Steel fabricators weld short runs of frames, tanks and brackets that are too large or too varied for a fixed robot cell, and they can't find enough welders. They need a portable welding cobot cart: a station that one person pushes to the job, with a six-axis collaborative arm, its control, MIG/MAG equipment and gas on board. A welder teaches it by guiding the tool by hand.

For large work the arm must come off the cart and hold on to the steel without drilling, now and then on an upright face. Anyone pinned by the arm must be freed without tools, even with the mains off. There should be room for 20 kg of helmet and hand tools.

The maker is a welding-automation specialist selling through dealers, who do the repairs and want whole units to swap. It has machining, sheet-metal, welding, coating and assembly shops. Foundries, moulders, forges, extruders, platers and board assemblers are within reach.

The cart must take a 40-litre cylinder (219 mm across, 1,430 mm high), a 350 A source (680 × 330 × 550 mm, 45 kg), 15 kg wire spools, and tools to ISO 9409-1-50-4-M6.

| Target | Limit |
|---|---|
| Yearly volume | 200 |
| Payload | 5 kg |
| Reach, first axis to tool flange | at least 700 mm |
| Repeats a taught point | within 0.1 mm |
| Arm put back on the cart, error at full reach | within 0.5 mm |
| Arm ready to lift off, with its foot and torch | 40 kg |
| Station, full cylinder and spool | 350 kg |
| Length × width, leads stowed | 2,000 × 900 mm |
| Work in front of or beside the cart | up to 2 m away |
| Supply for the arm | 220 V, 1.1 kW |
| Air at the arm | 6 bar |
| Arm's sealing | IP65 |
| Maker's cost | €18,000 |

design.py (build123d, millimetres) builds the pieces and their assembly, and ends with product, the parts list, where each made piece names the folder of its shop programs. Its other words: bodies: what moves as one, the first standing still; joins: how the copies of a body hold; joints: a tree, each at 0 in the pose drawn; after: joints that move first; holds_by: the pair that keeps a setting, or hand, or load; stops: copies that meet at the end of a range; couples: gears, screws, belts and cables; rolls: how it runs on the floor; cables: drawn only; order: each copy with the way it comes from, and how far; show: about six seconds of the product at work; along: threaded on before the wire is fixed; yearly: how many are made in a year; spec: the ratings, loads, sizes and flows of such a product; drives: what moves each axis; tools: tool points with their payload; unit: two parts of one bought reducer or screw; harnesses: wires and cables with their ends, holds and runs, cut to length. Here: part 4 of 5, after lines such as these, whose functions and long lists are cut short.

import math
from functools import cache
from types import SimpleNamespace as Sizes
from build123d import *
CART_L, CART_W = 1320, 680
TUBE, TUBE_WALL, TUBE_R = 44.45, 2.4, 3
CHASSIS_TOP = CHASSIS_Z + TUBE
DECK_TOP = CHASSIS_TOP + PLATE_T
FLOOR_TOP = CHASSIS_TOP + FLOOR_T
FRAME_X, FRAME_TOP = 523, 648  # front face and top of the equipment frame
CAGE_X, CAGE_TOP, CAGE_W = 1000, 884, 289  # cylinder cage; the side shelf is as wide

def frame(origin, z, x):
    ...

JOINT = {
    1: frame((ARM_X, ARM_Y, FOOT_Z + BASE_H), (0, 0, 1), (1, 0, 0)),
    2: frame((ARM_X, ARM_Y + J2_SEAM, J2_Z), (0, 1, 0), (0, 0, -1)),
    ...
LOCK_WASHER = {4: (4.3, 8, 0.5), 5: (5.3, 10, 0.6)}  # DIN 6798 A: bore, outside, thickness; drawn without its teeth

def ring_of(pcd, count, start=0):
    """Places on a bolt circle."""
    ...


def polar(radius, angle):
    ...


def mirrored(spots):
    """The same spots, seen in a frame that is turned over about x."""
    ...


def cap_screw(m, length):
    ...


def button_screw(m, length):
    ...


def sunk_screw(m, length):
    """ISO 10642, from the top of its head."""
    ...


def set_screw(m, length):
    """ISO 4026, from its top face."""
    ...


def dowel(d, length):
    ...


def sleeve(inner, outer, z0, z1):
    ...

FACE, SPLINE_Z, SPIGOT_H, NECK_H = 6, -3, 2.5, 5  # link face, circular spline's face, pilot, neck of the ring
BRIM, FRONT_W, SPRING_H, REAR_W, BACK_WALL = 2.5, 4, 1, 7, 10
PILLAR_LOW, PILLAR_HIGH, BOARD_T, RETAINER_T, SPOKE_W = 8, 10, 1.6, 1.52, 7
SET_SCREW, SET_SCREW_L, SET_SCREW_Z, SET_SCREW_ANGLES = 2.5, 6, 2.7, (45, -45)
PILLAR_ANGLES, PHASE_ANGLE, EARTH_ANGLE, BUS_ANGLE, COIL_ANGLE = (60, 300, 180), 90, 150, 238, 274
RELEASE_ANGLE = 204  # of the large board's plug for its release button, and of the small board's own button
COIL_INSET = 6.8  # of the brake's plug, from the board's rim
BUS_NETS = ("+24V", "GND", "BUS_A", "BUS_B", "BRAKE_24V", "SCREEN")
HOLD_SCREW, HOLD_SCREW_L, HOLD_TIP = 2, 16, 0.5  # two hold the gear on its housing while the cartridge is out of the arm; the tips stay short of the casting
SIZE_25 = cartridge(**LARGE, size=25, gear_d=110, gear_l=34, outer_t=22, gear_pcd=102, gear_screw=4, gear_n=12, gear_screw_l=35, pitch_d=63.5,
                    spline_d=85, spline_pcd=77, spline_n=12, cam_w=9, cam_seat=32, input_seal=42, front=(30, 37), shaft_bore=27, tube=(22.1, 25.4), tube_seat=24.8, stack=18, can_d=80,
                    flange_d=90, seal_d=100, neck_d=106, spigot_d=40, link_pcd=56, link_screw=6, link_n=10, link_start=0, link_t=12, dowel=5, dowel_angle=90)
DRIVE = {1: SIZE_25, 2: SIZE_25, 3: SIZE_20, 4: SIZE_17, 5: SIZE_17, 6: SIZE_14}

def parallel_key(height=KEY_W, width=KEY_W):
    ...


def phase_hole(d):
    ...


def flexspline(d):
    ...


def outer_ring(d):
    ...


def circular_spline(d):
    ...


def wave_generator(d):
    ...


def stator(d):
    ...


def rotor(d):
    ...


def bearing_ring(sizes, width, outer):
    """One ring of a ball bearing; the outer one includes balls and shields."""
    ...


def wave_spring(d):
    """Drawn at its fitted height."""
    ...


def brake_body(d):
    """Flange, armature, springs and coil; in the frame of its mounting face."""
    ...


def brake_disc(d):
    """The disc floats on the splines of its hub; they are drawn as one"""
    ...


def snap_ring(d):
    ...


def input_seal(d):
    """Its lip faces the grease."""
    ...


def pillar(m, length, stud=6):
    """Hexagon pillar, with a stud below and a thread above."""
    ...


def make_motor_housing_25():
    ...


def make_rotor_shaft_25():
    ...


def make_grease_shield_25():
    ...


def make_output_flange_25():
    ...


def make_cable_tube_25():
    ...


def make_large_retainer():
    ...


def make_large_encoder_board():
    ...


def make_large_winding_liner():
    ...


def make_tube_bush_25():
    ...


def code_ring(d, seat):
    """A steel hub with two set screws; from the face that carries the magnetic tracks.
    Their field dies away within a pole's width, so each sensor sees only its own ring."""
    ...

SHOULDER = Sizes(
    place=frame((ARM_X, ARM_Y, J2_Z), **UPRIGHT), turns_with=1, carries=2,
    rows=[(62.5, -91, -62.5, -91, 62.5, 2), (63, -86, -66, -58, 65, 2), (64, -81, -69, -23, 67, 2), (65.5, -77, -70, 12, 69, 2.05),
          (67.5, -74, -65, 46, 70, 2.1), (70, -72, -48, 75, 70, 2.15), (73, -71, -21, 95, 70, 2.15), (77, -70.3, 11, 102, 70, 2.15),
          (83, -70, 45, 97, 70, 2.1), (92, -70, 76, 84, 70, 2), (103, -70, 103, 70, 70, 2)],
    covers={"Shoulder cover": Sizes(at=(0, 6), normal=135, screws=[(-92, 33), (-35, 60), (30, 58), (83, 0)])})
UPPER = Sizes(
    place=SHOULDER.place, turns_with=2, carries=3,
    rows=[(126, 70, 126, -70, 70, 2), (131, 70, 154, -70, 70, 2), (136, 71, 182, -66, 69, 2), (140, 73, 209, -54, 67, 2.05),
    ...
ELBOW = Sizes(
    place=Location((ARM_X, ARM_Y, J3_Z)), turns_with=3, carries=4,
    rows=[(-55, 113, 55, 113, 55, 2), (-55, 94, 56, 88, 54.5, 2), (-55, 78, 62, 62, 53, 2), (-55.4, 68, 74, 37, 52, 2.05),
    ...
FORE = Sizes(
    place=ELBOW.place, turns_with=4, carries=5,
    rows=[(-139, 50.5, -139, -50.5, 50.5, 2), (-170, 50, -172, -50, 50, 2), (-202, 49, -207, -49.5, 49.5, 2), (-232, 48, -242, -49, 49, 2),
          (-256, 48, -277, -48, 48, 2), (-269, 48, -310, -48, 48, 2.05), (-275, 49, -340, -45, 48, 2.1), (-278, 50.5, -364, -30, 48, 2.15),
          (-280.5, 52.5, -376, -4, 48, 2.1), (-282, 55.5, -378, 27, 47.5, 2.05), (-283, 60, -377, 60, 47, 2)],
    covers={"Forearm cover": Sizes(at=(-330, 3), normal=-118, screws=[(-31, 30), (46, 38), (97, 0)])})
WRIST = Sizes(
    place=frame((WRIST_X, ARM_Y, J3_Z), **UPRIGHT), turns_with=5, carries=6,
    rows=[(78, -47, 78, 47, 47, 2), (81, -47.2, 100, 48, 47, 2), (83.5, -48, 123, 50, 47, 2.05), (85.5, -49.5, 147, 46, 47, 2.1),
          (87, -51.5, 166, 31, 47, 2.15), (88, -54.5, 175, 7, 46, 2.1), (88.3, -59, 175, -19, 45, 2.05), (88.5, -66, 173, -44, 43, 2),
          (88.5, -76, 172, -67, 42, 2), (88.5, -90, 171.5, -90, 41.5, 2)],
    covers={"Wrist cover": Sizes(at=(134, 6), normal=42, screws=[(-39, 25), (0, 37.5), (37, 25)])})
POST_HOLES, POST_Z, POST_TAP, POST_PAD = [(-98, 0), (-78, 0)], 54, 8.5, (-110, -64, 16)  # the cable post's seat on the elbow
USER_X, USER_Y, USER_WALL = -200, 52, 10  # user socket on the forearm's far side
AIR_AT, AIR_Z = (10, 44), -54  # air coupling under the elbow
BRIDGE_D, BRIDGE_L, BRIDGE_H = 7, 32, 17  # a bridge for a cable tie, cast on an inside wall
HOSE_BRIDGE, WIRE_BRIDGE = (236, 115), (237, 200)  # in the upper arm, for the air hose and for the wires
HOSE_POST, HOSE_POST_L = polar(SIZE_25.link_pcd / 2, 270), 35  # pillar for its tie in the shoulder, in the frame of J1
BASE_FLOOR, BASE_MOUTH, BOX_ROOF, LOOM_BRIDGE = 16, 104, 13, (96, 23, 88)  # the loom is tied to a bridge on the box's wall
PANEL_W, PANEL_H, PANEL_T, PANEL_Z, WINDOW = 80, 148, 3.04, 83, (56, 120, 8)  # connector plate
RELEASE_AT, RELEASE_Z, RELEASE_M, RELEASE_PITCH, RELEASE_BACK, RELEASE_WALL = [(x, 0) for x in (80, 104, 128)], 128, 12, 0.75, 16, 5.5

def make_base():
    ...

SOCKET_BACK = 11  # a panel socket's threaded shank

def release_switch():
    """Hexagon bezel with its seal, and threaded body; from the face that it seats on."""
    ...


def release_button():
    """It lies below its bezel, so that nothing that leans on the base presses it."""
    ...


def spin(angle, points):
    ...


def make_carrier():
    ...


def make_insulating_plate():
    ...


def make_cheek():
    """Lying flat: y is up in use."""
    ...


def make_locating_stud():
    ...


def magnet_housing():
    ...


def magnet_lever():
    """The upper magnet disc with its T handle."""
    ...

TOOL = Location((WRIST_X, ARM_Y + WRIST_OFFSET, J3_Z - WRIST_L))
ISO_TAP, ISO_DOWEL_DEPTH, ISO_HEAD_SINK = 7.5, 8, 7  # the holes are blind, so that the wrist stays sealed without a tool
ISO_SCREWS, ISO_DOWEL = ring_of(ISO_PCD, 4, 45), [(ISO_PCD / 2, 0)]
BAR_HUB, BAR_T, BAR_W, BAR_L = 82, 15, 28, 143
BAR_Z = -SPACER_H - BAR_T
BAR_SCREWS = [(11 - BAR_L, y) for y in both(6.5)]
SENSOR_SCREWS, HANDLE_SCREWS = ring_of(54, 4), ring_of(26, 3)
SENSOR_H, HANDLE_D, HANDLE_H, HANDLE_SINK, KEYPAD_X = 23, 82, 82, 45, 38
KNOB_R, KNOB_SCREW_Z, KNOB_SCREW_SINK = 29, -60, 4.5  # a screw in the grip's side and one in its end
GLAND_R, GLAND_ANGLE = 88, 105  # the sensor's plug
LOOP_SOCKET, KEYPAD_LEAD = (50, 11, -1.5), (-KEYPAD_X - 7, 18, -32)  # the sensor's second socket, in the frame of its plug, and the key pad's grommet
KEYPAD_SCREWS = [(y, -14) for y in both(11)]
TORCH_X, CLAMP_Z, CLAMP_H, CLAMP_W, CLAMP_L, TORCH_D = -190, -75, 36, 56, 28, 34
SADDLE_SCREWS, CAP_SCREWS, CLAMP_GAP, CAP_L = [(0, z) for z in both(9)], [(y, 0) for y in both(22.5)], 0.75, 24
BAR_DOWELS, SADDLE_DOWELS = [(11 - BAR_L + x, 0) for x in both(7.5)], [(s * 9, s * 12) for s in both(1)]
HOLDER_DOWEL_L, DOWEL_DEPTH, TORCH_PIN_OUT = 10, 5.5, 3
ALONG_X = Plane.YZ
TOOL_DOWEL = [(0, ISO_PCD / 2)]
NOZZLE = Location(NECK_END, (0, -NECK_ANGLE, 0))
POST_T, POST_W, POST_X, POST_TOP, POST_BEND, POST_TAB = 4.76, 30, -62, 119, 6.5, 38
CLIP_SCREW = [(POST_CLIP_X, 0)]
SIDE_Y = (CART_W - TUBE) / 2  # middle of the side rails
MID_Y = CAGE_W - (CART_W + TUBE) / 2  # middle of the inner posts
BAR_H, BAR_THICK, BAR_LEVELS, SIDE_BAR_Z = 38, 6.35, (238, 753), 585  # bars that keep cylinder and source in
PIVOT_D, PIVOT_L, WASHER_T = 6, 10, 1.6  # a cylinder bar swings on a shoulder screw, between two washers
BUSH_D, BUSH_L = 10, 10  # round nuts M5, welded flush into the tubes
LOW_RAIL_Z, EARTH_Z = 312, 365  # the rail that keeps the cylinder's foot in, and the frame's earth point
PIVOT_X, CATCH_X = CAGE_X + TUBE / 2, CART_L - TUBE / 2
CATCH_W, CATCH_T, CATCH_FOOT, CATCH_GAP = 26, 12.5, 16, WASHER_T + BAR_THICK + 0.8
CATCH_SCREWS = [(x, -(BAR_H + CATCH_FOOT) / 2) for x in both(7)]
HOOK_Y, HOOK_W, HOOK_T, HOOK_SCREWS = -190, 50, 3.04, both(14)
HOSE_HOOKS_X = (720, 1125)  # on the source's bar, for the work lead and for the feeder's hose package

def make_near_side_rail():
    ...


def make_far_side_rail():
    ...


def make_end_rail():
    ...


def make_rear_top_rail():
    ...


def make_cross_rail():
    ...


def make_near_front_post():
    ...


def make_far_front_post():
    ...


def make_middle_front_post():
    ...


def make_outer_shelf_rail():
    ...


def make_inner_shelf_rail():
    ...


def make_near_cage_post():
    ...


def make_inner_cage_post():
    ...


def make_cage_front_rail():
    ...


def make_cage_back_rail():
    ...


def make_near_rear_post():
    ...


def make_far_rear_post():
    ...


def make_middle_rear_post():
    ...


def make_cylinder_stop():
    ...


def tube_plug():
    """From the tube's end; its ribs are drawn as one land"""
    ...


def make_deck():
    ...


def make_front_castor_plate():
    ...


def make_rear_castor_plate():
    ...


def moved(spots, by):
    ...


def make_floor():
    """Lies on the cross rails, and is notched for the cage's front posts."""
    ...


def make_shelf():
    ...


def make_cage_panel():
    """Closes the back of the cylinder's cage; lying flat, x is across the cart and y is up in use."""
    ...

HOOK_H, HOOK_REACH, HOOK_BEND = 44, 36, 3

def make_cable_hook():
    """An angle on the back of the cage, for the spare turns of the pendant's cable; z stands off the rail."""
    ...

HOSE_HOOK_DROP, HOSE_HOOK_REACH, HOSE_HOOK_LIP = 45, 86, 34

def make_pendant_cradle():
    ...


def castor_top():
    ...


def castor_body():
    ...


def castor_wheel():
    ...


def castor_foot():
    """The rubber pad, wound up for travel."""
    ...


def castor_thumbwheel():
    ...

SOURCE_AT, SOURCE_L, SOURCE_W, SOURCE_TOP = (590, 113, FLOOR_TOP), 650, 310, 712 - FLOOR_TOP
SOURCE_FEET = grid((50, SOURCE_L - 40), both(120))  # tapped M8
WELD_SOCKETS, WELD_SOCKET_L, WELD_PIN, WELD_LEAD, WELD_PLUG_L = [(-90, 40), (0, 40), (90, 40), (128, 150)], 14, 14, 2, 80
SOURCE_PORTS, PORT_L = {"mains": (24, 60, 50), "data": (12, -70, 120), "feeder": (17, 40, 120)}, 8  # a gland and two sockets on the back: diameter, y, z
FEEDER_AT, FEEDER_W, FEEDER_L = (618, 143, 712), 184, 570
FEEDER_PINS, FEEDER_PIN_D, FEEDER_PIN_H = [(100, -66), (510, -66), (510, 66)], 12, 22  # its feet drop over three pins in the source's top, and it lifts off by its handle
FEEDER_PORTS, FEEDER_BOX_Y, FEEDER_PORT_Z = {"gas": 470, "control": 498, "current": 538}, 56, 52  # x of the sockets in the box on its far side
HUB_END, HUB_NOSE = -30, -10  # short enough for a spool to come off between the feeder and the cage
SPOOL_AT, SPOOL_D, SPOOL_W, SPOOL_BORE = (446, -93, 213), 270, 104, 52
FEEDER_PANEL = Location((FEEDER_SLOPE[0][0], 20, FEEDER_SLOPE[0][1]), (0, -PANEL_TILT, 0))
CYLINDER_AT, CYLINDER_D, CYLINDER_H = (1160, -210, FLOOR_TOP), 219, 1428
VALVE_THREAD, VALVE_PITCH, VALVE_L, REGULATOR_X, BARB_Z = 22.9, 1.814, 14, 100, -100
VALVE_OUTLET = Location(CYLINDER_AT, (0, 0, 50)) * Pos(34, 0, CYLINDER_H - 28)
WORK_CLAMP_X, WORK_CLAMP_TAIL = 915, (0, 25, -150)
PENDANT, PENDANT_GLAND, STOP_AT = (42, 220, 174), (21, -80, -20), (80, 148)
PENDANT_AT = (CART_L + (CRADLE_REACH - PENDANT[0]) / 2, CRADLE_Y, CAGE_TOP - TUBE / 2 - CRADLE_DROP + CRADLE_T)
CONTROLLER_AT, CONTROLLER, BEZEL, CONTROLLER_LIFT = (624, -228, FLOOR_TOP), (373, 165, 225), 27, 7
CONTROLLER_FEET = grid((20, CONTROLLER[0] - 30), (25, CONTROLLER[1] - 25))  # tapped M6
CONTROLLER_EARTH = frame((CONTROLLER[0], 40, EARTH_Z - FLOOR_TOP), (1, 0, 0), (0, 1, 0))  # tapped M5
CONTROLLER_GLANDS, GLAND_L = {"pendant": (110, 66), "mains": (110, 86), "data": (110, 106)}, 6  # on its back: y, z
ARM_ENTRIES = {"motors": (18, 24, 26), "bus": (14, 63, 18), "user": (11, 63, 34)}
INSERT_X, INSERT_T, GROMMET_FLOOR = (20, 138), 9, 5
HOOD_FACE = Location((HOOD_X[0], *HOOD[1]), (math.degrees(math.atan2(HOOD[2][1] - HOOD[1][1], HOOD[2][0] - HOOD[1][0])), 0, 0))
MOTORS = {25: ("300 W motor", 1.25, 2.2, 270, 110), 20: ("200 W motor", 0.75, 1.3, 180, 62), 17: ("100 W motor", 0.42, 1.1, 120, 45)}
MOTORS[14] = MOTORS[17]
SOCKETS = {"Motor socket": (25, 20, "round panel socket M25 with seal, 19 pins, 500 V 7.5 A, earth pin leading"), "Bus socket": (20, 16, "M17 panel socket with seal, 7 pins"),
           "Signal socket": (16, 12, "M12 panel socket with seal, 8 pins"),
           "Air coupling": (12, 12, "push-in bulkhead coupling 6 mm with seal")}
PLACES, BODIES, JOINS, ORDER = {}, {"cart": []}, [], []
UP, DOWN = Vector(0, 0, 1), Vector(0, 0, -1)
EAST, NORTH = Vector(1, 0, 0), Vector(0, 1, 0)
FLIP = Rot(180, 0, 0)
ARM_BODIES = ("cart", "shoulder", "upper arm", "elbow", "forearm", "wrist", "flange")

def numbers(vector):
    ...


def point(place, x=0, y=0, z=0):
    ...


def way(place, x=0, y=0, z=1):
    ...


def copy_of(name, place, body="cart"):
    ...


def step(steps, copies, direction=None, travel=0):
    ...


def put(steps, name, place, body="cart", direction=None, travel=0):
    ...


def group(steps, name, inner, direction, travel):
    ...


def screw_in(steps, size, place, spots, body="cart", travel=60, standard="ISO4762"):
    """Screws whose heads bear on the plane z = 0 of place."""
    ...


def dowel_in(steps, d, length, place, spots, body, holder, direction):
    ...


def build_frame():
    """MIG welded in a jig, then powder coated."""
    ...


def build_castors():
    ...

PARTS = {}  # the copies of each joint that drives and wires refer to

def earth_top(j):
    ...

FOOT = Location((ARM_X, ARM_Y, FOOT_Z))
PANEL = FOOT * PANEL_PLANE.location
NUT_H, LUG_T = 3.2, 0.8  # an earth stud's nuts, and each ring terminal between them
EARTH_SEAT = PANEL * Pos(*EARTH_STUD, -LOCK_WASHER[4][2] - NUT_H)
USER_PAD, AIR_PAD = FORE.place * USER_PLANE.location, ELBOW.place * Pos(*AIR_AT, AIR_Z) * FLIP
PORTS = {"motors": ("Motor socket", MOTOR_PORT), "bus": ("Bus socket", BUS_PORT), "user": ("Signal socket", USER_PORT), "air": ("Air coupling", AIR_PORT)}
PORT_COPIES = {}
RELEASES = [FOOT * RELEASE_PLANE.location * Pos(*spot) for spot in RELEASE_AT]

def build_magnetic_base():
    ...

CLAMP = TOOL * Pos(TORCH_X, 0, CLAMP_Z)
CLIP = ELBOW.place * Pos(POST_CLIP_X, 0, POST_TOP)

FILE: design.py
def build_tool():
    steps, under = [], TOOL * Pos(0, 0, BAR_Z)
    put(steps, "Torch bar", under, "flange")
    spacer = put(steps, "Tool spacer", TOOL, "flange", UP, 30)
    dowel_in(steps, 6, 28, TOOL * Pos(0, 0, -22), TOOL_DOWEL, "flange", spacer, UP)
    pinned = []
    bracket = put(pinned, "Drop bracket", TOOL * Rot(90, 0, 0), "flange")
    dowel_in(pinned, 3, HOLDER_DOWEL_L, under * Pos(0, 0, -DOWEL_DEPTH), BAR_DOWELS, "flange", bracket, UP)
    dowel_in(pinned, 4, HOLDER_DOWEL_L, CLAMP * ALONG_X.offset(CLAMP_L + DOWEL_DEPTH - HOLDER_DOWEL_L).location, SADDLE_DOWELS, "flange", bracket, -EAST)
    group(steps, "bracket with its dowels", pinned, DOWN, 30)
    screw_in(steps, "M5x20", under * Pos(0, 0, BAR_T - 5), BAR_SCREWS, "flange")
    saddle = put(steps, "Clamp saddle", CLAMP, "flange", -EAST, 30)
    dowel_in(steps, 4, HOLDER_DOWEL_L, CLAMP * ALONG_X.offset(TORCH_D / 2 - TORCH_PIN_OUT).location, [(0, 0)], "flange", saddle, -EAST)
    screw_in(steps, "M5x12", CLAMP * frame((CLAMP_L - 5, 0, 0), -EAST, NORTH), SADDLE_SCREWS, "flange")
    group(ORDER, "torch holder", steps, DOWN, 40)
    screw_in(ORDER, "M6x30", under * Pos(0, 0, ISO_HEAD_SINK) * FLIP, ISO_SCREWS, "flange")
    put(ORDER, "Force sensor", under, "flange", DOWN, 30)
    screw_in(ORDER, "M4x20", under * Pos(0, 0, -12) * FLIP, mirrored(spin(20, SENSOR_SCREWS)), "flange")
    put(ORDER, "Guide handle", under, "flange", DOWN, 40)
    screw_in(ORDER, "M4x30", under * Pos(0, 0, -HANDLE_SINK) * FLIP, HANDLE_SCREWS, "flange", 80)
    screw_in(ORDER, "M4x8", under * frame((KNOB_SCREW_SINK - KNOB_R, 0, KNOB_SCREW_Z), -EAST, NORTH), [(0, 0)], "flange", 25)
    screw_in(ORDER, "M4x6", under * Pos(0, 0, -HANDLE_H) * FLIP, [(0, 0)], "flange", 25, "ISO7380")
    put(ORDER, "Key pad", under, "flange", -EAST, 20)
    screw_in(ORDER, "M3x10", under * frame((-KEYPAD_X - 6, 0, 0), -EAST, -NORTH), KEYPAD_SCREWS, "flange", 25)
    torch = [copy_of(name, place, "flange") for name, place in (("Torch body", CLAMP), ("Torch collar", CLAMP), ("Nozzle seat", CLAMP * NOZZLE), ("Gas nozzle", CLAMP * NOZZLE))]
    step(ORDER, torch, -EAST, 80)
    cap = put(ORDER, "Clamp cap", CLAMP * Rot(0, 0, 180), "flange", -EAST, 40)
    screw_in(ORDER, "M5x20", CLAMP * frame((-10, 0, 0), -EAST, NORTH), CAP_SCREWS, "flange")
    JOINS.extend([[torch[0], saddle, "clamp"], [torch[0], cap, "clamp"]])
    post = []
    put(post, "Cable post", ELBOW.place, "elbow")
    put(post, "Cable clip", CLIP, "elbow", UP, 30)
    screw_in(post, "M5x10", ELBOW.place * Pos(0, 0, POST_TOP - POST_T) * FLIP, CLIP_SCREW, "elbow", standard="ISO7380")
    group(ORDER, "cable post", post, UP, 40)
    screw_in(ORDER, "M4x12", ELBOW.place * Pos(0, 0, POST_Z + POST_T), POST_HOLES, "elbow", standard="ISO7380")


FEEDER_PLACE, CONTROLLER_PLACE = Location(FEEDER_AT), Location(CONTROLLER_AT)
SPOOL_PLACE = FEEDER_PLACE * Pos(SPOOL_AT) * Rot(90, 0, 0)

BAR_PIVOTS = [frame((PIVOT_X, -CART_W / 2, z), -NORTH, EAST) for z in BAR_LEVELS]
HOSE_HOOKS = [frame((x, CART_W / 2 + BAR_THICK, SIDE_BAR_Z), NORTH, -EAST) for x in HOSE_HOOKS_X]
WELD_PLUGS = {"work": Location(SOURCE_AT) * frame((-WELD_SOCKET_L, *WELD_SOCKETS[3]), -EAST, UP), "plus": Location(SOURCE_AT) * frame((-WELD_SOCKET_L, *WELD_SOCKETS[2]), -EAST, UP),
              "feeder": FEEDER_PLACE * frame((FEEDER_PORTS["current"], FEEDER_BOX_Y + WELD_SOCKET_L, FEEDER_PORT_Z), NORTH, UP)}
WORK_CLAMP = Pos(WORK_CLAMP_X, (CART_W + BAR_THICK) / 2, SIDE_BAR_Z - BAR_H / 2)
EARTH_POINTS = [CONTROLLER_PLACE * CONTROLLER_EARTH, frame((PIVOT_X, MID_Y - TUBE / 2, EARTH_Z), -NORTH, EAST)]


def build_equipment():
    hood = CONTROLLER_PLACE * HOOD_FACE
    cabinet = [copy_of("Controller case", CONTROLLER_PLACE), copy_of("Controller sockets", hood), copy_of("Power insert", hood * Pos(INSERT_X[0], 0, 0)), copy_of("Signal insert", hood * Pos(INSERT_X[1], 0, 0))]
    cabinet += [copy_of("Controller bumper", CONTROLLER_PLACE * Pos(CONTROLLER[0] - 20, 0, z) * Rot(90, 0, 0)) for z in (28, 210)]
    ORDER.append({"put": cabinet, "path": [[0, 0, 4], [-20, 0, 0], [0, -320, 0]]})
    under_floor = Pos(0, 0, CHASSIS_TOP) * FLIP
    screw_in(ORDER, "M6x12", under_floor, mirrored(moved(CONTROLLER_FEET, CONTROLLER_AT)))
    for name, lift in (("Lock washer M5", 0), ("Button screw M5x10", LOCK_WASHER[5][2] + LUG_T)):
        for place in EARTH_POINTS:
            ORDER.append({"put": [copy_of(name, place * Pos(0, 0, lift))], "path": [numbers(way(place) * 25), [90, 0, 0], [0, -300, 0]]})
    step(ORDER, [copy_of(name, Location(SOURCE_AT)) for name in ("Source case", "Source lid")], NORTH, 420)
    screw_in(ORDER, "M8x16", under_floor, mirrored(moved(SOURCE_FEET, SOURCE_AT)))
    step(ORDER, [copy_of("Feeder pin", FEEDER_PLACE * Pos(*spot)) for spot in FEEDER_PINS], UP, 30)
    feeder = [copy_of(name, FEEDER_PLACE) for name in ("Feeder frame", "Feeder drive", "Torch socket")]
    step(ORDER, [*feeder, copy_of("Feeder panel", FEEDER_PLACE * FEEDER_PANEL), copy_of("Spool hub", SPOOL_PLACE, "spool")], UP, 220)
    JOINS.append([feeder[0], "Source lid-1", "rests"])
    for place in WELD_PLUGS.values():
        put(ORDER, "Welding plug", place, "cart", way(place), 20)
    ORDER.append({"put": [copy_of(name, SPOOL_PLACE, "spool") for name in ("Spool", "Wire coil")], "path": [[0, -SPOOL_W - HUB_NOSE - 3, 0], [0, 0, 320]]})
    put(ORDER, "Spool nut", SPOOL_PLACE, "spool", -NORTH, 50)
    cylinder = put(ORDER, "Gas cylinder", Location(CYLINDER_AT), "cart", -NORTH, 280)
    put(ORDER, "Regulator", VALVE_OUTLET, "cart", way(VALVE_OUTLET, 1, 0, 0), 30)
    step(ORDER, teach := [copy_of(name, Location(PENDANT_AT)) for name in ("Pendant", "Stop button")], UP, 220)
    JOINS.extend([[cylinder, "Floor-1", "rests"], [teach[0], "Pendant cradle-1", "rests"]])
    for k, pivot in enumerate(BAR_PIVOTS, 1):
        put(ORDER, "Pivot washer", pivot, "cart", -NORTH, 30)
        put(ORDER, "Cylinder bar", pivot * Pos(0, 0, WASHER_T), f"bar {k}", -NORTH, 30)
        put(ORDER, "Pivot washer", pivot * Pos(0, 0, WASHER_T + BAR_THICK), "cart", -NORTH, 30)
        put(ORDER, "Pivot screw", pivot, "cart", -NORTH, 40)
    side_bar = frame((FRAME_X + TUBE / 2, CART_W / 2, SIDE_BAR_Z), NORTH, EAST)
    put(ORDER, "Source bar", side_bar, "cart", NORTH, 30)
    screw_in(ORDER, "M5x16", side_bar * Pos(0, 0, BAR_THICK), [(0, 0)])
    for seat in HOSE_HOOKS:
        put(ORDER, "Hose hook", seat, "cart", NORTH, 40)
        screw_in(ORDER, "M5x10", seat * Pos(0, 0, HOOK_T), [(x, 0) for x in HOOK_SCREWS], travel=120, standard="ISO7380")
    JOINS.append([put(ORDER, "Work clamp", WORK_CLAMP, "cart", DOWN, 40), "Source bar-1", "clamp"])
    for side, z in (*((-1, level) for level in BAR_LEVELS), (1, SIDE_BAR_Z)):
        catch = frame((CATCH_X, side * CART_W / 2, z), side * NORTH, -side * EAST)
        put(ORDER, "Bar catch", catch, "cart", side * NORTH, 30)
        screw_in(ORDER, "M5x20", catch * Pos(0, 0, CATCH_T), CATCH_SCREWS, standard="ISO7380")


build_frame()
build_castors()
build_magnetic_base()
build_tool()
build_equipment()


# ---------------------------------------------------------------- Wiring
# Loose, fine-stranded wires run through the bores, are tied on each retaining plate and twist between two plates. All are insulated for 600 V,
# as phases and signals share the bores, and every signal runs in a screened twisted pair. Two looms meet at plugs under the upper arm's cover; their plugs pass
# the bores, so either comes out whole. Behind the flanges of J1, J3, J4 and J5 the loom lies in a loose coil about the axis, which takes its share of the turn:
# from tie to tie no pair twists more than 1000 degrees a metre.
FLEX = "PTFE flex 600 V"
BUNDLE = {1: 7.5, 2: 6.9, 3: 6.1, 4: 5.9, 5: 5.5, 6: 3.8}  # across, at each tie
SLACK = {1: 540, 2: 390, 3: 385, 4: 530, 5: 460}  # cut length from each tie to the next
# In the joint's frame: middle, radius, first and last level, first angle, turns
COILS = {1: ((0, 0), 45, (30, 42), 60, 0.9), 3: ((0, 0), 26, (30, 42), 270, 1), 4: ((0, 0), 22, (32, 82), 180, 2), 5: ((0, -16), 18, (27, 48), 150, 2.1)}
OFF_AXIS = {1: (3, 3), 2: (4.5, 0), 3: (0, -3.5)}  # where the wires share a bore with the air hose
LEADS = {"large": dict(stator=26, brake=29, onward=(95, 95)), "small": dict(stator=23, brake=29, onward=(85, 75))}  # cut lengths; onward: bus, earth
BRANCHES = {1: (60, 70, 60), 2: (60, 70, 60), 3: (140, 160, 145), 4: (50, 55, 41), 5: (50, 55, 41), 6: (65, 85, 75)}  # cut lengths into each joint: motor, bus, earth
PHASES = {"U": "brown", "V": "black", "W": "grey"}
USER_COLOURS = ("white", "brown", "green", "yellow", "grey", "pink", "blue", "red")
USER_NETS = ("TOOL_24V", "TOOL_0V", "TOOL_A", "TOOL_B", "TOOL_SCREEN", "SPARE_A", "SPARE_B", "SPARE_SCREEN")
USER_AMPS = (0.5, 0.5, 0.03, 0.03, 0, 0.03, 0.03, 0)
RELEASED = {1: (95, 80), 2: (85, 80), 3: (75, 185)}  # joints with a button on the base; cut lengths to the button and to the board
BRAKE_AMPS, BOARD_AMPS = {"large": 0.29, "small": 0.17}, 0.04
PAIR, PAIR_D = "2x0.05 screened twisted pair torsion cable, PTFE 600 V", 1.7  # with a served screen and a thin jacket
EARTH_WIRE = f"AWG20 green-yellow {FLEX}"
LOOM_PLUGS = {"phases": ("Micro-Fit 2x5", (208, 238, 12)), "user": ("PicoBlade 8", (208, 238, -12))}  # in the upper arm's frame
PLUG_TAILS = {"phases": (45, 50), "user": (50, 55)}  # cut lengths before and behind these plugs
PIGTAIL = FORE.place * Pos(USER_X - 46, 22, 14)


def phase_wire(j, colour):
    return f"AWG{24 if DRIVE[j] is SIZE_25 else 26} {colour} {FLEX}"


def behind(j, radius, angle, depth):
    """A point behind a joint's retaining plate."""
    return point(JOINT[j], *polar(radius, angle), DRIVE[j].retainer_z - RETAINER_T - depth)


def tie_radius(d):
    return (d.rear_pcd / 2 - 4.5 + d.board_d / 2) / 2


def through(j, x=0, y=0):
    """The way through a joint's bore."""
    return [point(JOINT[j], x, y, z) for z in (DRIVE[j].tube_end + 8, FACE + DRIVE[j].link_t)]


def service_coil(j):
    """The loose turns behind a joint's flange."""
    (x, y), radius, (z0, z1), start, turns = COILS[j]
    count = round(8 * turns)
    spots = [polar(radius, start + 360 * turns * k / count) for k in range(count + 1)]
    return [point(JOINT[j], x + a, y + b, z0 + (z1 - z0) * k / count) for k, (a, b) in enumerate(spots)]


def socket_end(key, place, spots):
    """Solder cups on the back of a panel socket."""
    back = place * Pos(0, 0, -SOCKET_BACK)
    return {"on": PORT_COPIES[key], "by": "solder", "at": point(back), "out": numbers(-way(back)), "pins": {str(k): point(back, *spot) for k, spot in enumerate(spots, 1)}}


def panel_place(key):
    return PANEL * Pos(*PORTS[key][1], PANEL_T)


def inline(kind, at, out, row, body, mate):
    """One half of a pair of plugs that hangs on its wires."""
    return {"by": kind, "at": at, "out": numbers(out), "row": numbers(row), "body": body, "mates": mate}


def motor_plug(j, side, mate):
    """600 V and 5 A without end; the pair stands in the bay of brake and board."""
    d, at = DRIVE[j], JOINT[j]
    return inline("Micro-Fit 2x2", point(at, *polar(d.rear_pcd / 2 + 1.5, PHASE_ANGLE), d.board_z + 2), side * way(at), way(at, 1, 0, 0), ARM_BODIES[j - 1], mate)


def loom_of(j):
    return "Arm" if j <= 3 else "Forearm loom"


def joint_leads(j):
    """The stator's and the brake's own leads, which get their plugs on the bench."""
    d, at, parts = DRIVE[j], JOINT[j], PARTS[j]
    out, winding_end = numbers(-way(at)), d.stack_end - d.winding
    x, y = phase_hole(d)
    leads = {str(k): point(at, x + a, y + b, winding_end) for k, (a, b) in enumerate(ring_of(1.2, 3), 1)}
    motor = {"name": f"J{j} motor leads", "after": parts.brake,
             "ends": {"stator": {"on": parts.stator, "by": "lead", "at": point(at, x, y, winding_end), "out": out, "pins": leads},
                      "plug": {**motor_plug(j, 1, f"{loom_of(j)}.m{j}"), "fitted_in_place": True}},
             "runs": [{"via": ["stator", LEADS[d.family]["stator"], point(at, x, y, d.rear_face), "plug"], "cover": "shrink"}],
             "wires": [[f"J{j}_{phase}", f"stator.{k}", f"plug.{k}", phase_wire(j, colour), MOTORS[d.size][2]] for k, (phase, colour) in enumerate(PHASES.items(), 1)]}
    notch = [point(at, *polar(d.board_d / 2 - inset, COIL_ANGLE), d.board_top - depth) for inset, depth in ((1, 0), (1, 6), (COIL_INSET / 2, 10.5))]
    brake = {"name": f"J{j} brake leads", "after": parts.board,
             "ends": {"coil": {"on": parts.brake, "by": "lead", "at": point(at, *polar(d.brake_d / 2 - 1.2, COIL_ANGLE), d.brake_back), "out": out,
                               "row": numbers(way(at, *polar(1, COIL_ANGLE + 90), 0)), "pitch": 1.2},
                      "plug": {"board": parts.board, "ref": "J3"}},
             "runs": [["coil", LEADS[d.family]["brake"], *notch, "plug"]],
             "wires": [[net, f"coil.{k}", f"plug.{k}", f"AWG28 {colour} {FLEX}", BRAKE_AMPS[d.family]] for k, (net, colour) in enumerate((("COIL", "orange"), ("GND", "blue")), 1)]}
    return [motor, brake]


def earth_lug(j, upper):
    """Each earth wire has a ring of its own on the joint's pillar."""
    return {"on": PARTS[j].earth, "by": "ring M4", "at": point(earth_top(j), z=LUG_T * upper), "out": numbers(way(JOINT[j], *polar(1, 35 if upper else -5), 0)), "row": numbers(-way(JOINT[j]))}


def new_loom(name):
    return {"name": name, "after": "Plate gasket-1", "ends": {}, "holds": {}, "runs": [], "wires": [], "cables": []}


def tie_on(loom, j):
    loom["holds"][f"t{j}"] = {"tie": PARTS[j].plate, "at": behind(j, tie_radius(DRIVE[j]), 0, BUNDLE[j] / 2 + 0.2), "along": numbers(way(JOINT[j], -1, 0, 0))}


def round_the_tie(j, side):
    """From the outer side of a joint's tie, along the rim."""
    radius = tie_radius(DRIVE[j])
    return [behind(j, radius + 10, side * 18, 5), behind(j, radius + 6, side * 55, 10)]


def bus_bow(j, depth):
    return behind(j, tie_radius(DRIVE[j]) - 2, BUS_ANGLE + 28, depth)


def into_joint(loom, j, start, *courses):
    """The branches that end at a joint: motor, bus and earth."""
    loom["ends"] |= {f"m{j}": motor_plug(j, -1, f"J{j} motor leads.plug"), f"in{j}": {"board": PARTS[j].board, "ref": "J1", "keyed": "labelled sleeve"}, f"e{j}": earth_lug(j, False)}
    loom["runs"] += [[start, length, *course, end] for length, course, end in zip(BRANCHES[j], courses, (f"m{j}", f"in{j}", f"e{j}"))]


def across_joint(loom, j):
    """These wires leave the tie toward the axis; on the last joint they come from there, and leave it outward."""
    radius = tie_radius(DRIVE[j])
    if j == len(DRIVE):
        into_joint(loom, j, f"t{j}", round_the_tie(j, 1), [*round_the_tie(j, -1), bus_bow(j, 11)], [*round_the_tie(j, 1), behind(j, radius - 3, 100, 10)])
    else:
        into_joint(loom, j, f"t{j}", [behind(j, 0.65 * radius, 60, 9)], [behind(j, 0.55 * radius, -60, 12)], [behind(j, 0.62 * radius, 70, 6)])


def out_of_joint(loom, j):
    """Bus and earth go on to the next joint; they come round to the tie's outer side."""
    d = DRIVE[j]
    bus, earth = LEADS[d.family]["onward"]
    loom["ends"] |= {f"out{j}": {"board": PARTS[j].board, "ref": "J2", "keyed": "labelled sleeve"}, f"on{j}": earth_lug(j, True)}
    loom["runs"] += [[f"t{j}", bus, *round_the_tie(j, -1), bus_bow(j, 10), f"out{j}"], [f"t{j}", earth, *round_the_tie(j, 1), behind(j, tie_radius(d) + 2, 100, 9), f"on{j}"]]


def link_joint(loom, j, phases):
    """All wires that end at a joint; phases names the end that its three come from, and the first pin there."""
    d, (source, pin) = DRIVE[j], phases
    before = f"out{j - 1}" if j > 1 else "bus"
    brakes = sum(BRAKE_AMPS[DRIVE[k].family] for k in DRIVE if k >= j)
    boards = BOARD_AMPS * (len(DRIVE) + 1 - j)
    size = 24 if j < 3 else 26
    loom["wires"] += [[f"J{j}_{phase}", f"{source}.{pin + k}", f"m{j}.{k + 1}", phase_wire(j, colour), MOTORS[d.size][2]] for k, (phase, colour) in enumerate(PHASES.items())]
    loom["wires"] += [[BUS_NETS[k - 1], f"{before}.{k}", f"in{j}.{k}", f"AWG{size} {colour} {FLEX}", round(amps, 2)]
                      for k, colour, amps in ((1, "red", boards + BRAKE_AMPS["small"]), (2, "blue", brakes + boards), (5, "orange", brakes))]
    loom["wires"].append(["PE", f"on{j - 1}.1" if j > 1 else "stud on.1", f"e{j}.1", EARTH_WIRE])
    cores = [[BUS_NETS[k - 1], str(k), str(k), colour, 0.03] for k, colour in ((3, "yellow"), (4, "green"), (6, "grey"))]
    loom["cables"].append({"kind": PAIR, "d": PAIR_D, "from": before, "to": f"in{j}", "cores": cores})


def user_line(harness, first, second):
    """Supply, a screened pair for the force sensor and the key pad, and a second one that is free; each screen keeps its own pin through every plug."""
    harness["wires"] += [[USER_NETS[k], f"{first}.{k + 1}", f"{second}.{k + 1}", f"AWG28 {USER_COLOURS[k]} {FLEX}", USER_AMPS[k]] for k in (0, 1)]
    for pins in ((3, 4, 5), (6, 7, 8)):
        cores = [[USER_NETS[k - 1], str(k), str(k), USER_COLOURS[k - 1], USER_AMPS[k - 1]] for k in pins]
        harness["cables"].append({"kind": PAIR, "d": PAIR_D, "from": first, "to": second, "cores": cores})
    return harness


def release_line(loom, j, start, *course):
    """From the release rail over a button on the base to the joint's board."""
    place, (to_button, to_board), amps = RELEASES[j - 1], RELEASED[j], BRAKE_AMPS["large"]
    back = place * Pos(0, 0, -RELEASE_BACK)
    loom["ends"] |= {f"button{j}": {"on": f"Release switch-{j}", "by": "solder", "at": point(back), "out": numbers(-way(back)), "row": [0, 0, 1], "pitch": 4},
                     f"free{j}": {"board": PARTS[j].board, "ref": "J4"}}
    loom["runs"] += [[f"button{j}", to_button, point(back, z=-18), point(FOOT, 128, 8, 98), "t0"], [start, to_board, *course, behind(j, tie_radius(DRIVE[j]), RELEASE_ANGLE + 12, 9), f"free{j}"]]
    loom["wires"] += [["RELEASE_24V", f"button{j - 1}.1" if j > 1 else "bus.7", f"button{j}.1", f"AWG26 violet {FLEX}", round((len(RELEASED) + 1 - j) * amps, 2)],
                      [f"RELEASE_J{j}>RELEASE", f"button{j}.2", f"free{j}.1", f"AWG28 white {FLEX}", amps]]


def loom_plug(key, side, mate):
    kind, at = LOOM_PLUGS[key]
    return inline(kind, point(UPPER.place, *at), side * UP, NORTH, "upper arm", f"{mate}.{key} plug")


EIGHT_PINS = ring_of(7, 7) + [(0, 0)]

def arm_harness():
    """From the base's sockets to J1, J2 and J3, and to the plugs of the forearm's loom."""
    loom = new_loom("Arm")
    loom["ends"] |= {"motors": socket_end("motors", panel_place("motors"), ring_of(16, 12) + ring_of(8, 6) + [(0, 0)]),
                     "bus": socket_end("bus", panel_place("bus"), ring_of(8, 6) + [(0, 0)]), "user": socket_end("user", panel_place("user"), EIGHT_PINS)}
    loom["ends"] |= {key: {"on": PORT_COPIES["earth"], "by": "ring M4", "at": point(EARTH_SEAT, z=-LUG_T * k), "out": numbers(Vector(0, *polar(1, angle))), "row": [-1, 0, 0]}
                     for k, (key, angle) in enumerate((("stud", 285), ("stud on", 250)))}
    loom["ends"] |= {f"{key} plug": loom_plug(key, -1, "Forearm loom") for key in LOOM_PLUGS}
    loom["holds"] |= {"t0": {"tie": "Base-1", "at": point(FOOT * Pos(LOOM_BRIDGE), y=-(BRIDGE_D + BUNDLE[1]) / 2 - 0.2), "along": [-1, 0, 0]},
                      "bridge": {"tie": "Upper arm-1", "at": point(UPPER.place, WIRE_BRIDGE[0] - (BRIDGE_D + BUNDLE[2]) / 2, WIRE_BRIDGE[1]), "along": [0, 0, 1]}}
    loom["runs"] += [[key, 115, "t0"] for key in ("motors", "bus", "user", "stud", "stud on")] + [["t0", 72, "t1"]]
    loom["runs"] += [["t1", SLACK[1], *through(1, *OFF_AXIS[1]), point(JOINT[1], 20, 16, 31), *service_coil(1), point(JOINT[1], 18, 22, 44), "t2"],
                     ["t2", SLACK[2], *through(2, *OFF_AXIS[2]), *(point(UPPER.place, *p) for p in ((190, 45), (205, 130))), "bridge"],
                     *(["bridge", PLUG_TAILS[key][0], f"{key} plug"] for key in LOOM_PLUGS)]
    for j in (1, 2):
        tie_on(loom, j)
        across_joint(loom, j)
        out_of_joint(loom, j)
        release_line(loom, j, f"t{j}", behind(j, 0.6 * tie_radius(DRIVE[j]), -70, 9))
    over = lambda y, z: point(UPPER.place, 231, y, z)
    into_joint(loom, 3, "bridge", [over(290, 24)], [over(290, -22), bus_bow(3, 14)], [over(290, 14)])
    release_line(loom, 3, "bridge", over(290, -22), bus_bow(3, 14))
    for j in (1, 2, 3):
        link_joint(loom, j, ("motors", 3 * j - 2))
    loom["wires"] += [[f"J{j}_{phase}", f"motors.{3 * j - 2 + k}", f"phases plug.{3 * j - 11 + k}", phase_wire(j, colour), MOTORS[DRIVE[j].size][2]]
                      for j in (4, 5, 6) for k, (phase, colour) in enumerate(PHASES.items())]
    loom["wires"].append(["PE", "motors.19", "stud.1", f"AWG16 green-yellow {FLEX}"])
    return user_line(loom, "user", "user plug")


def forearm_loom():
    """From the upper arm's plugs and J3's board to J4, J5, J6 and the leads of the user socket."""
    loom = new_loom("Forearm loom")
    loom["ends"] |= {f"{key} plug": loom_plug(key, 1, "Arm") for key in LOOM_PLUGS}
    loom["ends"]["tool"] = inline("PicoBlade 8", point(PIGTAIL), -EAST, NORTH, "forearm", "User socket leads.plug")
    between = {3: point(ELBOW.place, -32, 52), 4: point(FORE.place, -250, -12), 5: point(WRIST.place, 138, -2, -4)}
    loom["runs"] += [*([f"{key} plug", PLUG_TAILS[key][1], "t3"] for key in LOOM_PLUGS), ["t5", 112, behind(5, 14, -20, 6), behind(5, 17, -50, 12), behind(5, 30, -25, 12), point(FORE.place, -265, -16, 14), "tool"]]
    for j in (3, 4, 5, 6):
        tie_on(loom, j)
        if j > 3:
            across_joint(loom, j)
            link_joint(loom, j, ("phases plug", 3 * j - 11))
        if j < 6:
            out_of_joint(loom, j)
            loom["runs"].append([f"t{j}", SLACK[j], *through(j, *OFF_AXIS.get(j, ())), *service_coil(j), between[j], f"t{j + 1}"])
    return user_line(loom, "user plug", "tool")


def user_socket_leads():
    """Soldered on the bench; they turn freely while the socket is screwed in, and are plugged afterwards."""
    ends = {"socket": socket_end("tool user", USER_PAD * Pos(USER_X, 0, 0), EIGHT_PINS), "plug": inline("PicoBlade 8", point(PIGTAIL), EAST, NORTH, "forearm", "Forearm loom.tool")}
    return user_line({"name": "User socket leads", "after": PORT_COPIES["tool user"], "ends": ends, "runs": [["socket", 60, "plug"]], "wires": [], "cables": []}, "socket", "plug")


def air_line():
    """Tied in the shoulder and in the upper arm; a coil of three turns round J1, on the floor of the base, takes the turns of that axis."""
    places = {"air": panel_place("air"), "outlet": AIR_PAD}
    ends = {key: {"on": PORT_COPIES[key], "by": "fitting", "at": point(place, z=-SOCKET_BACK), "out": numbers(-way(place))} for key, place in places.items()}
    holds = {"g1": {"tie": PORT_COPIES["hose post"], "at": point(JOINT[1], 0, HOSE_POST[1] + 6.4, FACE + DRIVE[1].link_t + HOSE_POST_L - 6), "along": [0, 0, 1]},
             "g2": {"tie": "Upper arm-1", "at": point(UPPER.place, HOSE_BRIDGE[0] - BRIDGE_D / 2 - 3.3, HOSE_BRIDGE[1]), "along": [0, 0, 1]}}
    coil = [point(FOOT, *polar(46, -60 * k), 50 - 1.5 * k) for k in range(1, 19)]
    run = ["air", 1160, point(FOOT, 85, -20, 58), *coil, point(FOOT, 28, -28, 30), point(FOOT, 2, -16, 48), through(1, 1, -5)[0], point(JOINT[1], 0, -5, FACE - 10), "g1",
           415, point(SHOULDER.place, -16, -26), *through(2, -4), point(UPPER.place, 210, 40), "g2",
           435, point(UPPER.place, 238, 200, -13), point(UPPER.place, 246, 280), point(UPPER.place, 232, 320), *through(3, 0, 3.5), point(ELBOW.place, AIR_AT[0], 60, -10), "outlet"]
    return {"name": "Air", "after": "Plate gasket-1", "ends": ends, "holds": holds, "runs": [run], "cables": [{"kind": "PU hose 6x4", "d": 6, "from": "air", "to": "outlet"}]}


def cord(name, kind, d, first, second, length, *course, **words):
    return {"name": name, "ends": {"a": first, "b": second}, "runs": [["a", length, *course, "b"]], "cables": [{"kind": kind, "d": d, "from": "a", "to": "b", **words}]}


def gland(unit, place, at, out):
    """The unit comes with this cable wired in."""
    return {"on": unit, "by": "lead", "at": point(place, *at), "out": numbers(out)}


def source_socket(name, plug, **words):
    return {"on": "Source case-1", "by": plug, "at": point(Location(SOURCE_AT), SOURCE_L + PORT_L, *SOURCE_PORTS[name][1:]), "out": [1, 0, 0], **words}


def welding_end(name, unit):
    place = WELD_PLUGS[name]
    return {"on": unit, "drawn": f"Welding plug-{list(WELD_PLUGS).index(name) + 1}", "by": "screw", "at": point(place, z=WELD_PLUG_L), "out": numbers(way(place))}


COIL_AT, COIL_R, COIL_TURNS, COIL_PITCH = (385, 95), 100, 4.5, 21  # the arm's spare cable lies on the deck, behind the arm, and pays out from the top


def arm_cable():
    """Three cables in one sleeve, from the grommets in the controller's hood, long enough to set the arm on work 3 m from the cart."""
    lines = {"motors": ("M23 19", "19x0.5 screened cable", 11.8), "bus": ("M17 7", "4x2x0.5 screened twisted pair cable", 8.5), "user": ("M12 8", "4x2x0.25 screened twisted pair cable", 7)}
    tails = {"motors": (160, 168), "bus": (150, 210), "user": (185, 210)}  # cut lengths at the arm and at the hood
    pinned = lambda nets, amps: [[net, str(k), str(k), colour, load] for k, (net, colour, load) in enumerate(zip(nets, USER_COLOURS, amps), 1)]
    cores = {"motors": [[f"J{j}_{phase}", *[str(3 * j - 2 + k)] * 2, "black", MOTORS[d.size][2]] for j, d in DRIVE.items() for k, phase in enumerate(PHASES)] + [["PE", "19", "19", "green-yellow 1.5 mm2"]],
             "bus": pinned((*BUS_NETS, "RELEASE_24V"), (0.41, 1.62, 0.03, 0.03, 1.38, 0, 0.87)), "user": pinned(USER_NETS, USER_AMPS)}
    holds = {"arm": {"at": [345, -20, DECK_TOP + 130], "along": [-0.35, 0.93, -0.1]}, "post": {"tie": "Middle front post-1", "at": [FRAME_X - 10.5, MID_Y, 400], "along": [0, 0, 1]},
             "cabinet": {"at": [630, -238, 578], "along": [1, 0, 0]}}
    count = round(8 * COIL_TURNS)
    turns = [[*(c + p for c, p in zip(COIL_AT, polar(COIL_R, 180 - 45 * k))), DECK_TOP + 11 + COIL_PITCH * (count - k) / 8] for k in range(count + 1)]
    runs = [["arm", 3260, *map(numbers, turns), [498, -20, 205], [511, -70, 290], "post"], ["post", 335, [520, -120, 525], [565, -210, 572], "cabinet"]]
    harness = {"name": "Arm cable", "ends": {}, "holds": holds, "runs": [{"via": run, "cover": "braid"} for run in runs], "cables": []}
    plate = CONTROLLER_PLACE * HOOD_FACE * Pos(INSERT_X[0], 0, 0)
    for k, (key, (plug, kind, d)) in enumerate(lines.items()):
        harness["ends"] |= {key: {"on": PORT_COPIES[key], "by": plug, "at": point(panel_place(key), z=SOCKETS[PORTS[key][0]][1]), "out": [1, 0, 0], "exit": [0, 1, 0]},
                            f"{key} entry": gland("Power insert-1", plate, (*ARM_ENTRIES[key][1:], GROMMET_FLOOR), way(plate))}
        harness["runs"] += [[key, tails[key][0], "arm"], ["cabinet", tails[key][1], f"{key} entry"]]
        harness["cables"].append({"kind": kind, "d": d, "from": key, "to": f"{key} entry", "cores": cores[key]})
    return harness


def hung_up(hook, seat, d, count, drop, half, length, gap=0.5):
    """Spare turns over a hook, each under a hook-and-loop tape: the holds, and the run from the first to the last.
    seat lies on the hook under the first, with x the way the cable runs and y toward the next."""
    rise = way(seat).Z
    spot = lambda k, across=0, depth=0: point(seat, across, (d + gap) * k, rise * (d / 2 + 0.3 - depth))
    holds = {f"h{k}": {"by": "tape", "on": hook, "at": spot(k), "along": numbers(way(seat, 1, 0, 0))} for k in range(count + 1)}
    side = [(0.7 * half, 0.3 * half), (half, half + 20), (half, drop - half)]
    turn = [*side, (0, drop), *((-across, depth) for across, depth in reversed(side))]
    run = ["h0"]
    for k in range(1, count + 1):
        run += [length, *(spot(k, *place) for place in turn), f"h{k}"]
    return holds, run


def on_hose_hook(number, d, *turns):
    x, y, z = HOSE_HOOKS[number - 1].position
    return hung_up(f"Hose hook-{number}", frame((x, y + HOOK_T + d / 2 + 1, z + HOOK_T - HOSE_HOOK_DROP), DOWN, -EAST), d, *turns)


def station_cords():
    # The cables between the units
    # The three from the controller's back pass over the cylinder's stop and under the low rail, where the cylinder can't reach them.
    cabinet = lambda name: gland("Controller case-1", CONTROLLER_PLACE, (CONTROLLER[0] + GLAND_L, *CONTROLLER_GLANDS[name]), EAST)
    mains = gland("Source case-1", Location(SOURCE_AT), (SOURCE_L + PORT_L, *SOURCE_PORTS["mains"][1:]), EAST)
    onward = lambda y, z: {"by": "open", "at": [CART_L + 20, y, z], "out": [-1, 0, 0]}
    past_post = lambda z: [[1058, -110, FLOOR_TOP + z]]
    cores = lambda amps, *lines: [[net, str(k), str(k), colour, amps * (net != "PE")] for k, (net, colour) in enumerate((*lines, ("PE", "green-yellow")), 1)]

    def tied(harness, k):
        """Under the low rail, side by side."""
        run = harness["runs"][0]
        harness.setdefault("holds", {})["rail"] = {"tie": "Cage back rail-1", "at": numbers((1160, MID_Y + 9 * (k - 1), LOW_RAIL_Z - TUBE / 2 - 3.5)), "along": [1, 0, 0]}
        run[1:1] = [184, *past_post(66 + 20 * k), "rail"]
        return harness

    holds, turns = hung_up("Cable hook-1", frame((CART_L + 4.75, HOOK_Y, CAGE_TOP - TUBE / 2 + HOOK_H - 12), DOWN, NORTH), 6.5, 4, 240, 85, 650)
    rising, falling = [[1245, -45, 280], [1290, -30, 280], [1335, -70, 300], [1330, -235, 560], [1326, -260, 820]], [[1355, -125, 820], [1355, -135, 600], [1346, -100, 560]]
    teach = cord("Pendant cable", "12x0.14 screened cable", 6.5, cabinet("pendant"), gland("Pendant-1", Location(PENDANT_AT), PENDANT_GLAND, DOWN), 900, *rising, *turns, 490, *falling, amps=0.5)
    return [tied(teach | {"holds": holds}, 0),
            tied(cord("Controller cord", "3x1 cable", 6.3, cabinet("mains"), onward(-10, 230), 215, [1262, -28, 250], cores=cores(5, ("L", "brown"), ("N", "blue"))), 1),
            tied(cord("Source data cable", "4x2x0.14 screened twisted pair cable", 6.5, cabinet("data"), source_socket("data", "M12 8", exit=[0, -1, 0]), 205, [1250, -52, 286], amps=0.1), 2),
            cord("Source cord", "4x4 cable", 11.4, mains, onward(173, 205), 96, cores=cores(22, ("L1", "brown"), ("L2", "black"), ("L3", "grey")))]


WELDING_CABLE, PACKAGE_D = ("70 mm2 welding cable", 16), 24.5


def work_lead():
    """As long as the arm's cable. From the source's front, round the post, and over the first hook to the parked clamp."""
    holds, turns = on_hose_hook(1, WELDING_CABLE[1], 2, 360, 110, 960, 6)
    rising = [[432, 300, 312], [500, 362, 300], [620, 360, 235], [750, 358, 200], [848, 358, 310], [838, 358, 460]]
    falling = [[615, 425, 480], [605, 432, 310], [720, 432, 190], [875, 415, 225], [918, 374, 330]]
    clamp = gland("Work clamp-1", WORK_CLAMP, WORK_CLAMP_TAIL, DOWN) | {"by": "screw"}
    return cord("Work lead", *WELDING_CABLE, welding_end("work", "Source case-1"), clamp, 1080, *rising, *turns, 950, *falling) | {"holds": holds}


def hose_package():
    """Welding cable, control cable and gas hose in one sleeve, as long as the arm's cable, so that the feeder goes to the work with the arm.
    It is tied to the far rear post, and its spare turns hang on the second hook."""
    port = lambda name, by: {"on": "Feeder frame-1", "by": by, "at": point(FEEDER_PLACE, FEEDER_PORTS[name], FEEDER_BOX_Y + PORT_L, FEEDER_PORT_Z), "out": [0, 1, 0]}
    ends = {"plus": welding_end("plus", "Source case-1"), "current": welding_end("feeder", "Feeder frame-1"),
            "source": source_socket("feeder", "M17 7", exit=[0, 1, 0]), "control": port("control", "M17 7"),
            "regulator": {"on": "Regulator-1", "by": "fitting", "at": point(VALVE_OUTLET, REGULATOR_X, 0, BARB_Z), "out": [0, 0, -1]}, "gas": port("gas", "fitting")}
    holds, turns = on_hose_hook(2, PACKAGE_D, 2, 400, 140, 1110)
    holds |= {"top rail": {"by": "tape", "on": "Rear top rail-1", "at": [CART_L - TUBE - 4.3, -25, CAGE_TOP - TUBE / 2], "along": [0, 0, -1]},
              "side rail": {"by": "tape", "on": "Far side rail-1", "at": [860, SIDE_Y + 11, CHASSIS_TOP + 8.5], "along": [1, 0, 0]},
              "post": {"tie": "Far rear post-1", "at": [CART_L - TUBE - PACKAGE_D / 2 - 0.3, SIDE_Y, 370], "along": [0, 0, 1]},
              "feeder": {"at": [1135, 425, 660], "along": [-0.2, -0.2, 0.96]}}
    falling = [[1005, 418, 480], [985, 424, 300], [1125, 438, 155], [1262, 440, 290], [1235, 442, 470]]
    runs = [["plus", 620, [420, 280, 200], [500, 356, 196], [620, 350, 180], "side rail", 560, [1130, 325, 173], [1240, 319, 230], "post"], ["source", 220, [1264, 270, 288], "post"],
            ["regulator", 630, "top rail", 805, [1258, 10, 600], [1256, 110, 360], [1256, 250, 312], "post"],
            {"via": ["post", 275, [1232, 350, 495], *turns, 1130, *falling, "feeder"], "cover": "sleeve"}, ["feeder", 182, "current"], ["feeder", 210, "control"], ["feeder", 260, "gas"]]
    cables = [{"kind": WELDING_CABLE[0], "d": WELDING_CABLE[1], "from": "plus", "to": "current"}, {"kind": "7x1 cable", "d": 9, "from": "source", "to": "control", "amps": 4},
              {"kind": "black PU hose 8x5", "d": 8, "from": "regulator", "to": "gas"}]
    return {"name": "Hose package", "ends": ends, "holds": holds, "runs": runs, "cables": cables}


def earth_bond():
    """From the controller's earth point to the frame."""
    ends = {key: {"on": f"Lock washer M5-{k}", "by": "ring M5", "at": point(place, z=LOCK_WASHER[5][2]), "out": [0, 0, -1], "row": numbers(way(place))}
            for k, (key, place) in enumerate(zip("ab", EARTH_POINTS), 1)}
    return {"name": "Earth bond", "after": "Lock washer M5-2", "ends": ends, "runs": [["a", 150, [1018, -150, EARTH_Z - 62], "b"]], "wires": [["PE", "a.1", "b.1", "4 mm2 green-yellow"]]}


def key_pad_lead():
    """It plugs into the sensor's second socket, so the keys answer on the tool's pair, behind the sensor."""
    under = TOOL * Pos(0, 0, BAR_Z)
    barrel = under * Rot(0, 0, GLAND_ANGLE)
    plug = {"on": "Force sensor-1", "by": "M5 4", "at": point(barrel, *LOOP_SOCKET), "out": numbers(way(barrel, 0, 1, 0)), "exit": [0, 0, -1]}
    cores = [[net, str(k), str(k), colour, 0.03] for k, (net, colour) in enumerate(zip(USER_NETS[:4], USER_COLOURS), 1)]
    return cord("Key pad lead", "2x2x0.05 screened twisted pair cable", 2.6, gland("Key pad-1", under, KEYPAD_LEAD, NORTH), plug, 42, cores=cores)


HARNESSES = [*(harness for j in DRIVE for harness in joint_leads(j)), user_socket_leads(), arm_harness(), forearm_loom(), air_line(), key_pad_lead(), earth_bond(),
             arm_cable(), *station_cords(), work_lead(), hose_package()]


def copies(name, shape):
    return [place * shape for place in PLACES[name]]


if __name__ == "__main__":
    assembly = Compound(children=[
        *copies("Near side rail", make_near_side_rail()),  # Near side rail
        *copies("Weld bush", sleeve(5, BUSH_D, -BUSH_L, 0)),  # Weld bush
        *copies("End rail", make_end_rail()),  # End rail
        *copies("Far side rail", make_far_side_rail()),  # Far side rail
        *copies("Cross rail", make_cross_rail()),  # Cross rail
        *copies("Front castor plate", make_front_castor_plate()),  # Front castor plate
        *copies("Rear castor plate", make_rear_castor_plate()),  # Rear castor plate
        *copies("Near front post", make_near_front_post()),  # Near front post
        *copies("Middle front post", make_middle_front_post()),  # Middle front post
        *copies("Far front post", make_far_front_post()),  # Far front post
        *copies("Near cage post", make_near_cage_post()),  # Near cage post
        *copies("Inner cage post", make_inner_cage_post()),  # Inner cage post
        *copies("Near rear post", make_near_rear_post()),  # Near rear post
        *copies("Middle rear post", make_middle_rear_post()),  # Middle rear post
        *copies("Far rear post", make_far_rear_post()),  # Far rear post
        *copies("Floor", make_floor()),  # Floor
        *copies("Cylinder stop", make_cylinder_stop()),  # Cylinder stop
        *copies("Cage back rail", make_cage_back_rail()),  # Cage back rail
        *copies("Cage front rail", make_cage_front_rail()),  # Cage front rail
        *copies("Rear top rail", make_rear_top_rail()),  # Rear top rail
        *copies("Cage panel", make_cage_panel()),  # Cage panel
        *copies("Outer shelf rail", make_outer_shelf_rail()),  # Outer shelf rail
        *copies("Inner shelf rail", make_inner_shelf_rail()),  # Inner shelf rail
        *copies("Shelf", make_shelf()),  # Shelf
        *copies("Tube plug", tube_plug()),  # Tube plug
        *copies("Deck", make_deck()),  # Deck
        *copies("Countersunk screw M5x25", sunk_screw(5, 25)),  # Countersunk screw M5x25
        *copies("Locating stud", make_locating_stud()),  # Locating stud
        *copies("Cable hook", make_cable_hook()),  # Cable hook
        *copies("Button screw M5x10", button_screw(5, 10)),  # Button screw M5x10
        *copies("Pendant cradle", make_pendant_cradle()),  # Pendant cradle
        *copies("Castor body", castor_body()),  # Castor body
        *copies("Castor foot", castor_foot()),  # Castor foot
        *copies("Castor thumbwheel", castor_thumbwheel()),  # Castor thumbwheel
        *copies("Castor wheel", castor_wheel()),  # Castor wheel
        *copies("Castor plate", castor_top()),  # Castor plate
        *copies("Screw M8x20", cap_screw(8, 20)),  # Screw M8x20
        *copies("Carrier", make_carrier()),  # Carrier
        *copies("Ceramic dowel", dowel(6, 20)),  # Ceramic dowel
        *copies("Magnet housing", magnet_housing()),  # Magnet housing
        *copies("Magnet lever", magnet_lever()),  # Magnet lever
        *copies("Cheek", make_cheek()),  # Cheek
        *copies("Screw M5x20", cap_screw(5, 20)),  # Screw M5x20
        *copies("Screw M5x16", cap_screw(5, 16)),  # Screw M5x16
        *copies("Insulating plate", make_insulating_plate()),  # Insulating plate
        *copies("Base", make_base()),  # Base
        *copies("Release switch", release_switch()),  # Release switch
        *copies("Release button", release_button()),  # Release button
        *copies("Motor housing 25", make_motor_housing_25()),  # Motor housing 25
        *copies("Bearing 6807 inner ring", bearing_ring(SIZE_25.rear, REAR_W, False)),  # Bearing 6807 inner ring
        *copies("Bearing 6807 outer ring", bearing_ring(SIZE_25.rear, REAR_W, True)),  # Bearing 6807 outer ring
        *copies("Large winding liner", make_large_winding_liner()),  # Large winding liner
        *copies("300 W motor stator", stator(SIZE_25)),  # 300 W motor stator
        *copies("Rotor shaft 25", make_rotor_shaft_25()),  # Rotor shaft 25
        *copies("300 W motor rotor", rotor(SIZE_25)),  # 300 W motor rotor
        *copies("Key", parallel_key()),  # Key
        *copies("Grease shield 25", make_grease_shield_25()),  # Grease shield 25
        *copies("Input seal 25", input_seal(SIZE_25)),  # Input seal 25
        *copies("J1 flexspline", flexspline(DRIVE[1])),  # J1 flexspline
        *copies("J1 outer ring", outer_ring(DRIVE[1])),  # J1 outer ring
        *copies("J1 circular spline", circular_spline(DRIVE[1])),  # J1 circular spline
        *copies("J1 wave generator", wave_generator(DRIVE[1])),  # J1 wave generator
        *copies("Screw M2x16", cap_screw(HOLD_SCREW, HOLD_SCREW_L)),  # Screw M2x16
        *copies("Bearing 6706 inner ring", bearing_ring(SIZE_25.front, FRONT_W, False)),  # Bearing 6706 inner ring
        *copies("Bearing 6706 outer ring", bearing_ring(SIZE_25.front, FRONT_W, True)),  # Bearing 6706 outer ring
        *copies("Wave spring 25", wave_spring(SIZE_25)),  # Wave spring 25
        *copies("Output flange 25", make_output_flange_25()),  # Output flange 25
        *copies("Cable tube 25", make_cable_tube_25()),  # Cable tube 25
        *copies("Dowel 5x10", dowel(5, 10)),  # Dowel 5x10
        *copies("Screw M4x12", cap_screw(4, 12)),  # Screw M4x12
        *copies("Large brake body", brake_body(SIZE_25)),  # Large brake body
        *copies("Large brake disc", brake_disc(SIZE_25)),  # Large brake disc
        *copies("Screw M3x16", cap_screw(3, 16)),  # Screw M3x16
        *copies("Snap ring 32", snap_ring(SIZE_25)),  # Snap ring 32
        *copies("Large motor magnet ring", code_ring(SIZE_25, SIZE_25.magnet_seat)),  # Large motor magnet ring
        *copies("Set screw M2.5x6", set_screw(SET_SCREW, SET_SCREW_L)),  # Set screw M2.5x6
        *copies("Pillar M4x40", pillar(4, 40)),  # Pillar M4x40
        *copies("Pillar M3x8", pillar(3, 8)),  # Pillar M3x8
        *copies("Large encoder board", make_large_encoder_board()),  # Large encoder board
        *copies("Pillar M3x10", pillar(3, 10)),  # Pillar M3x10
        *copies("Output magnet ring 25", code_ring(SIZE_25, SIZE_25.tube_seat)),  # Output magnet ring 25
        *copies("Tube bush 25", make_tube_bush_25()),  # Tube bush 25
        *copies("Large retainer", make_large_retainer()),  # Large retainer
        *copies("Button screw M3x6", button_screw(3, 6)),  # Button screw M3x6
        *copies("Screw M4x35", cap_screw(4, 35)),  # Screw M4x35
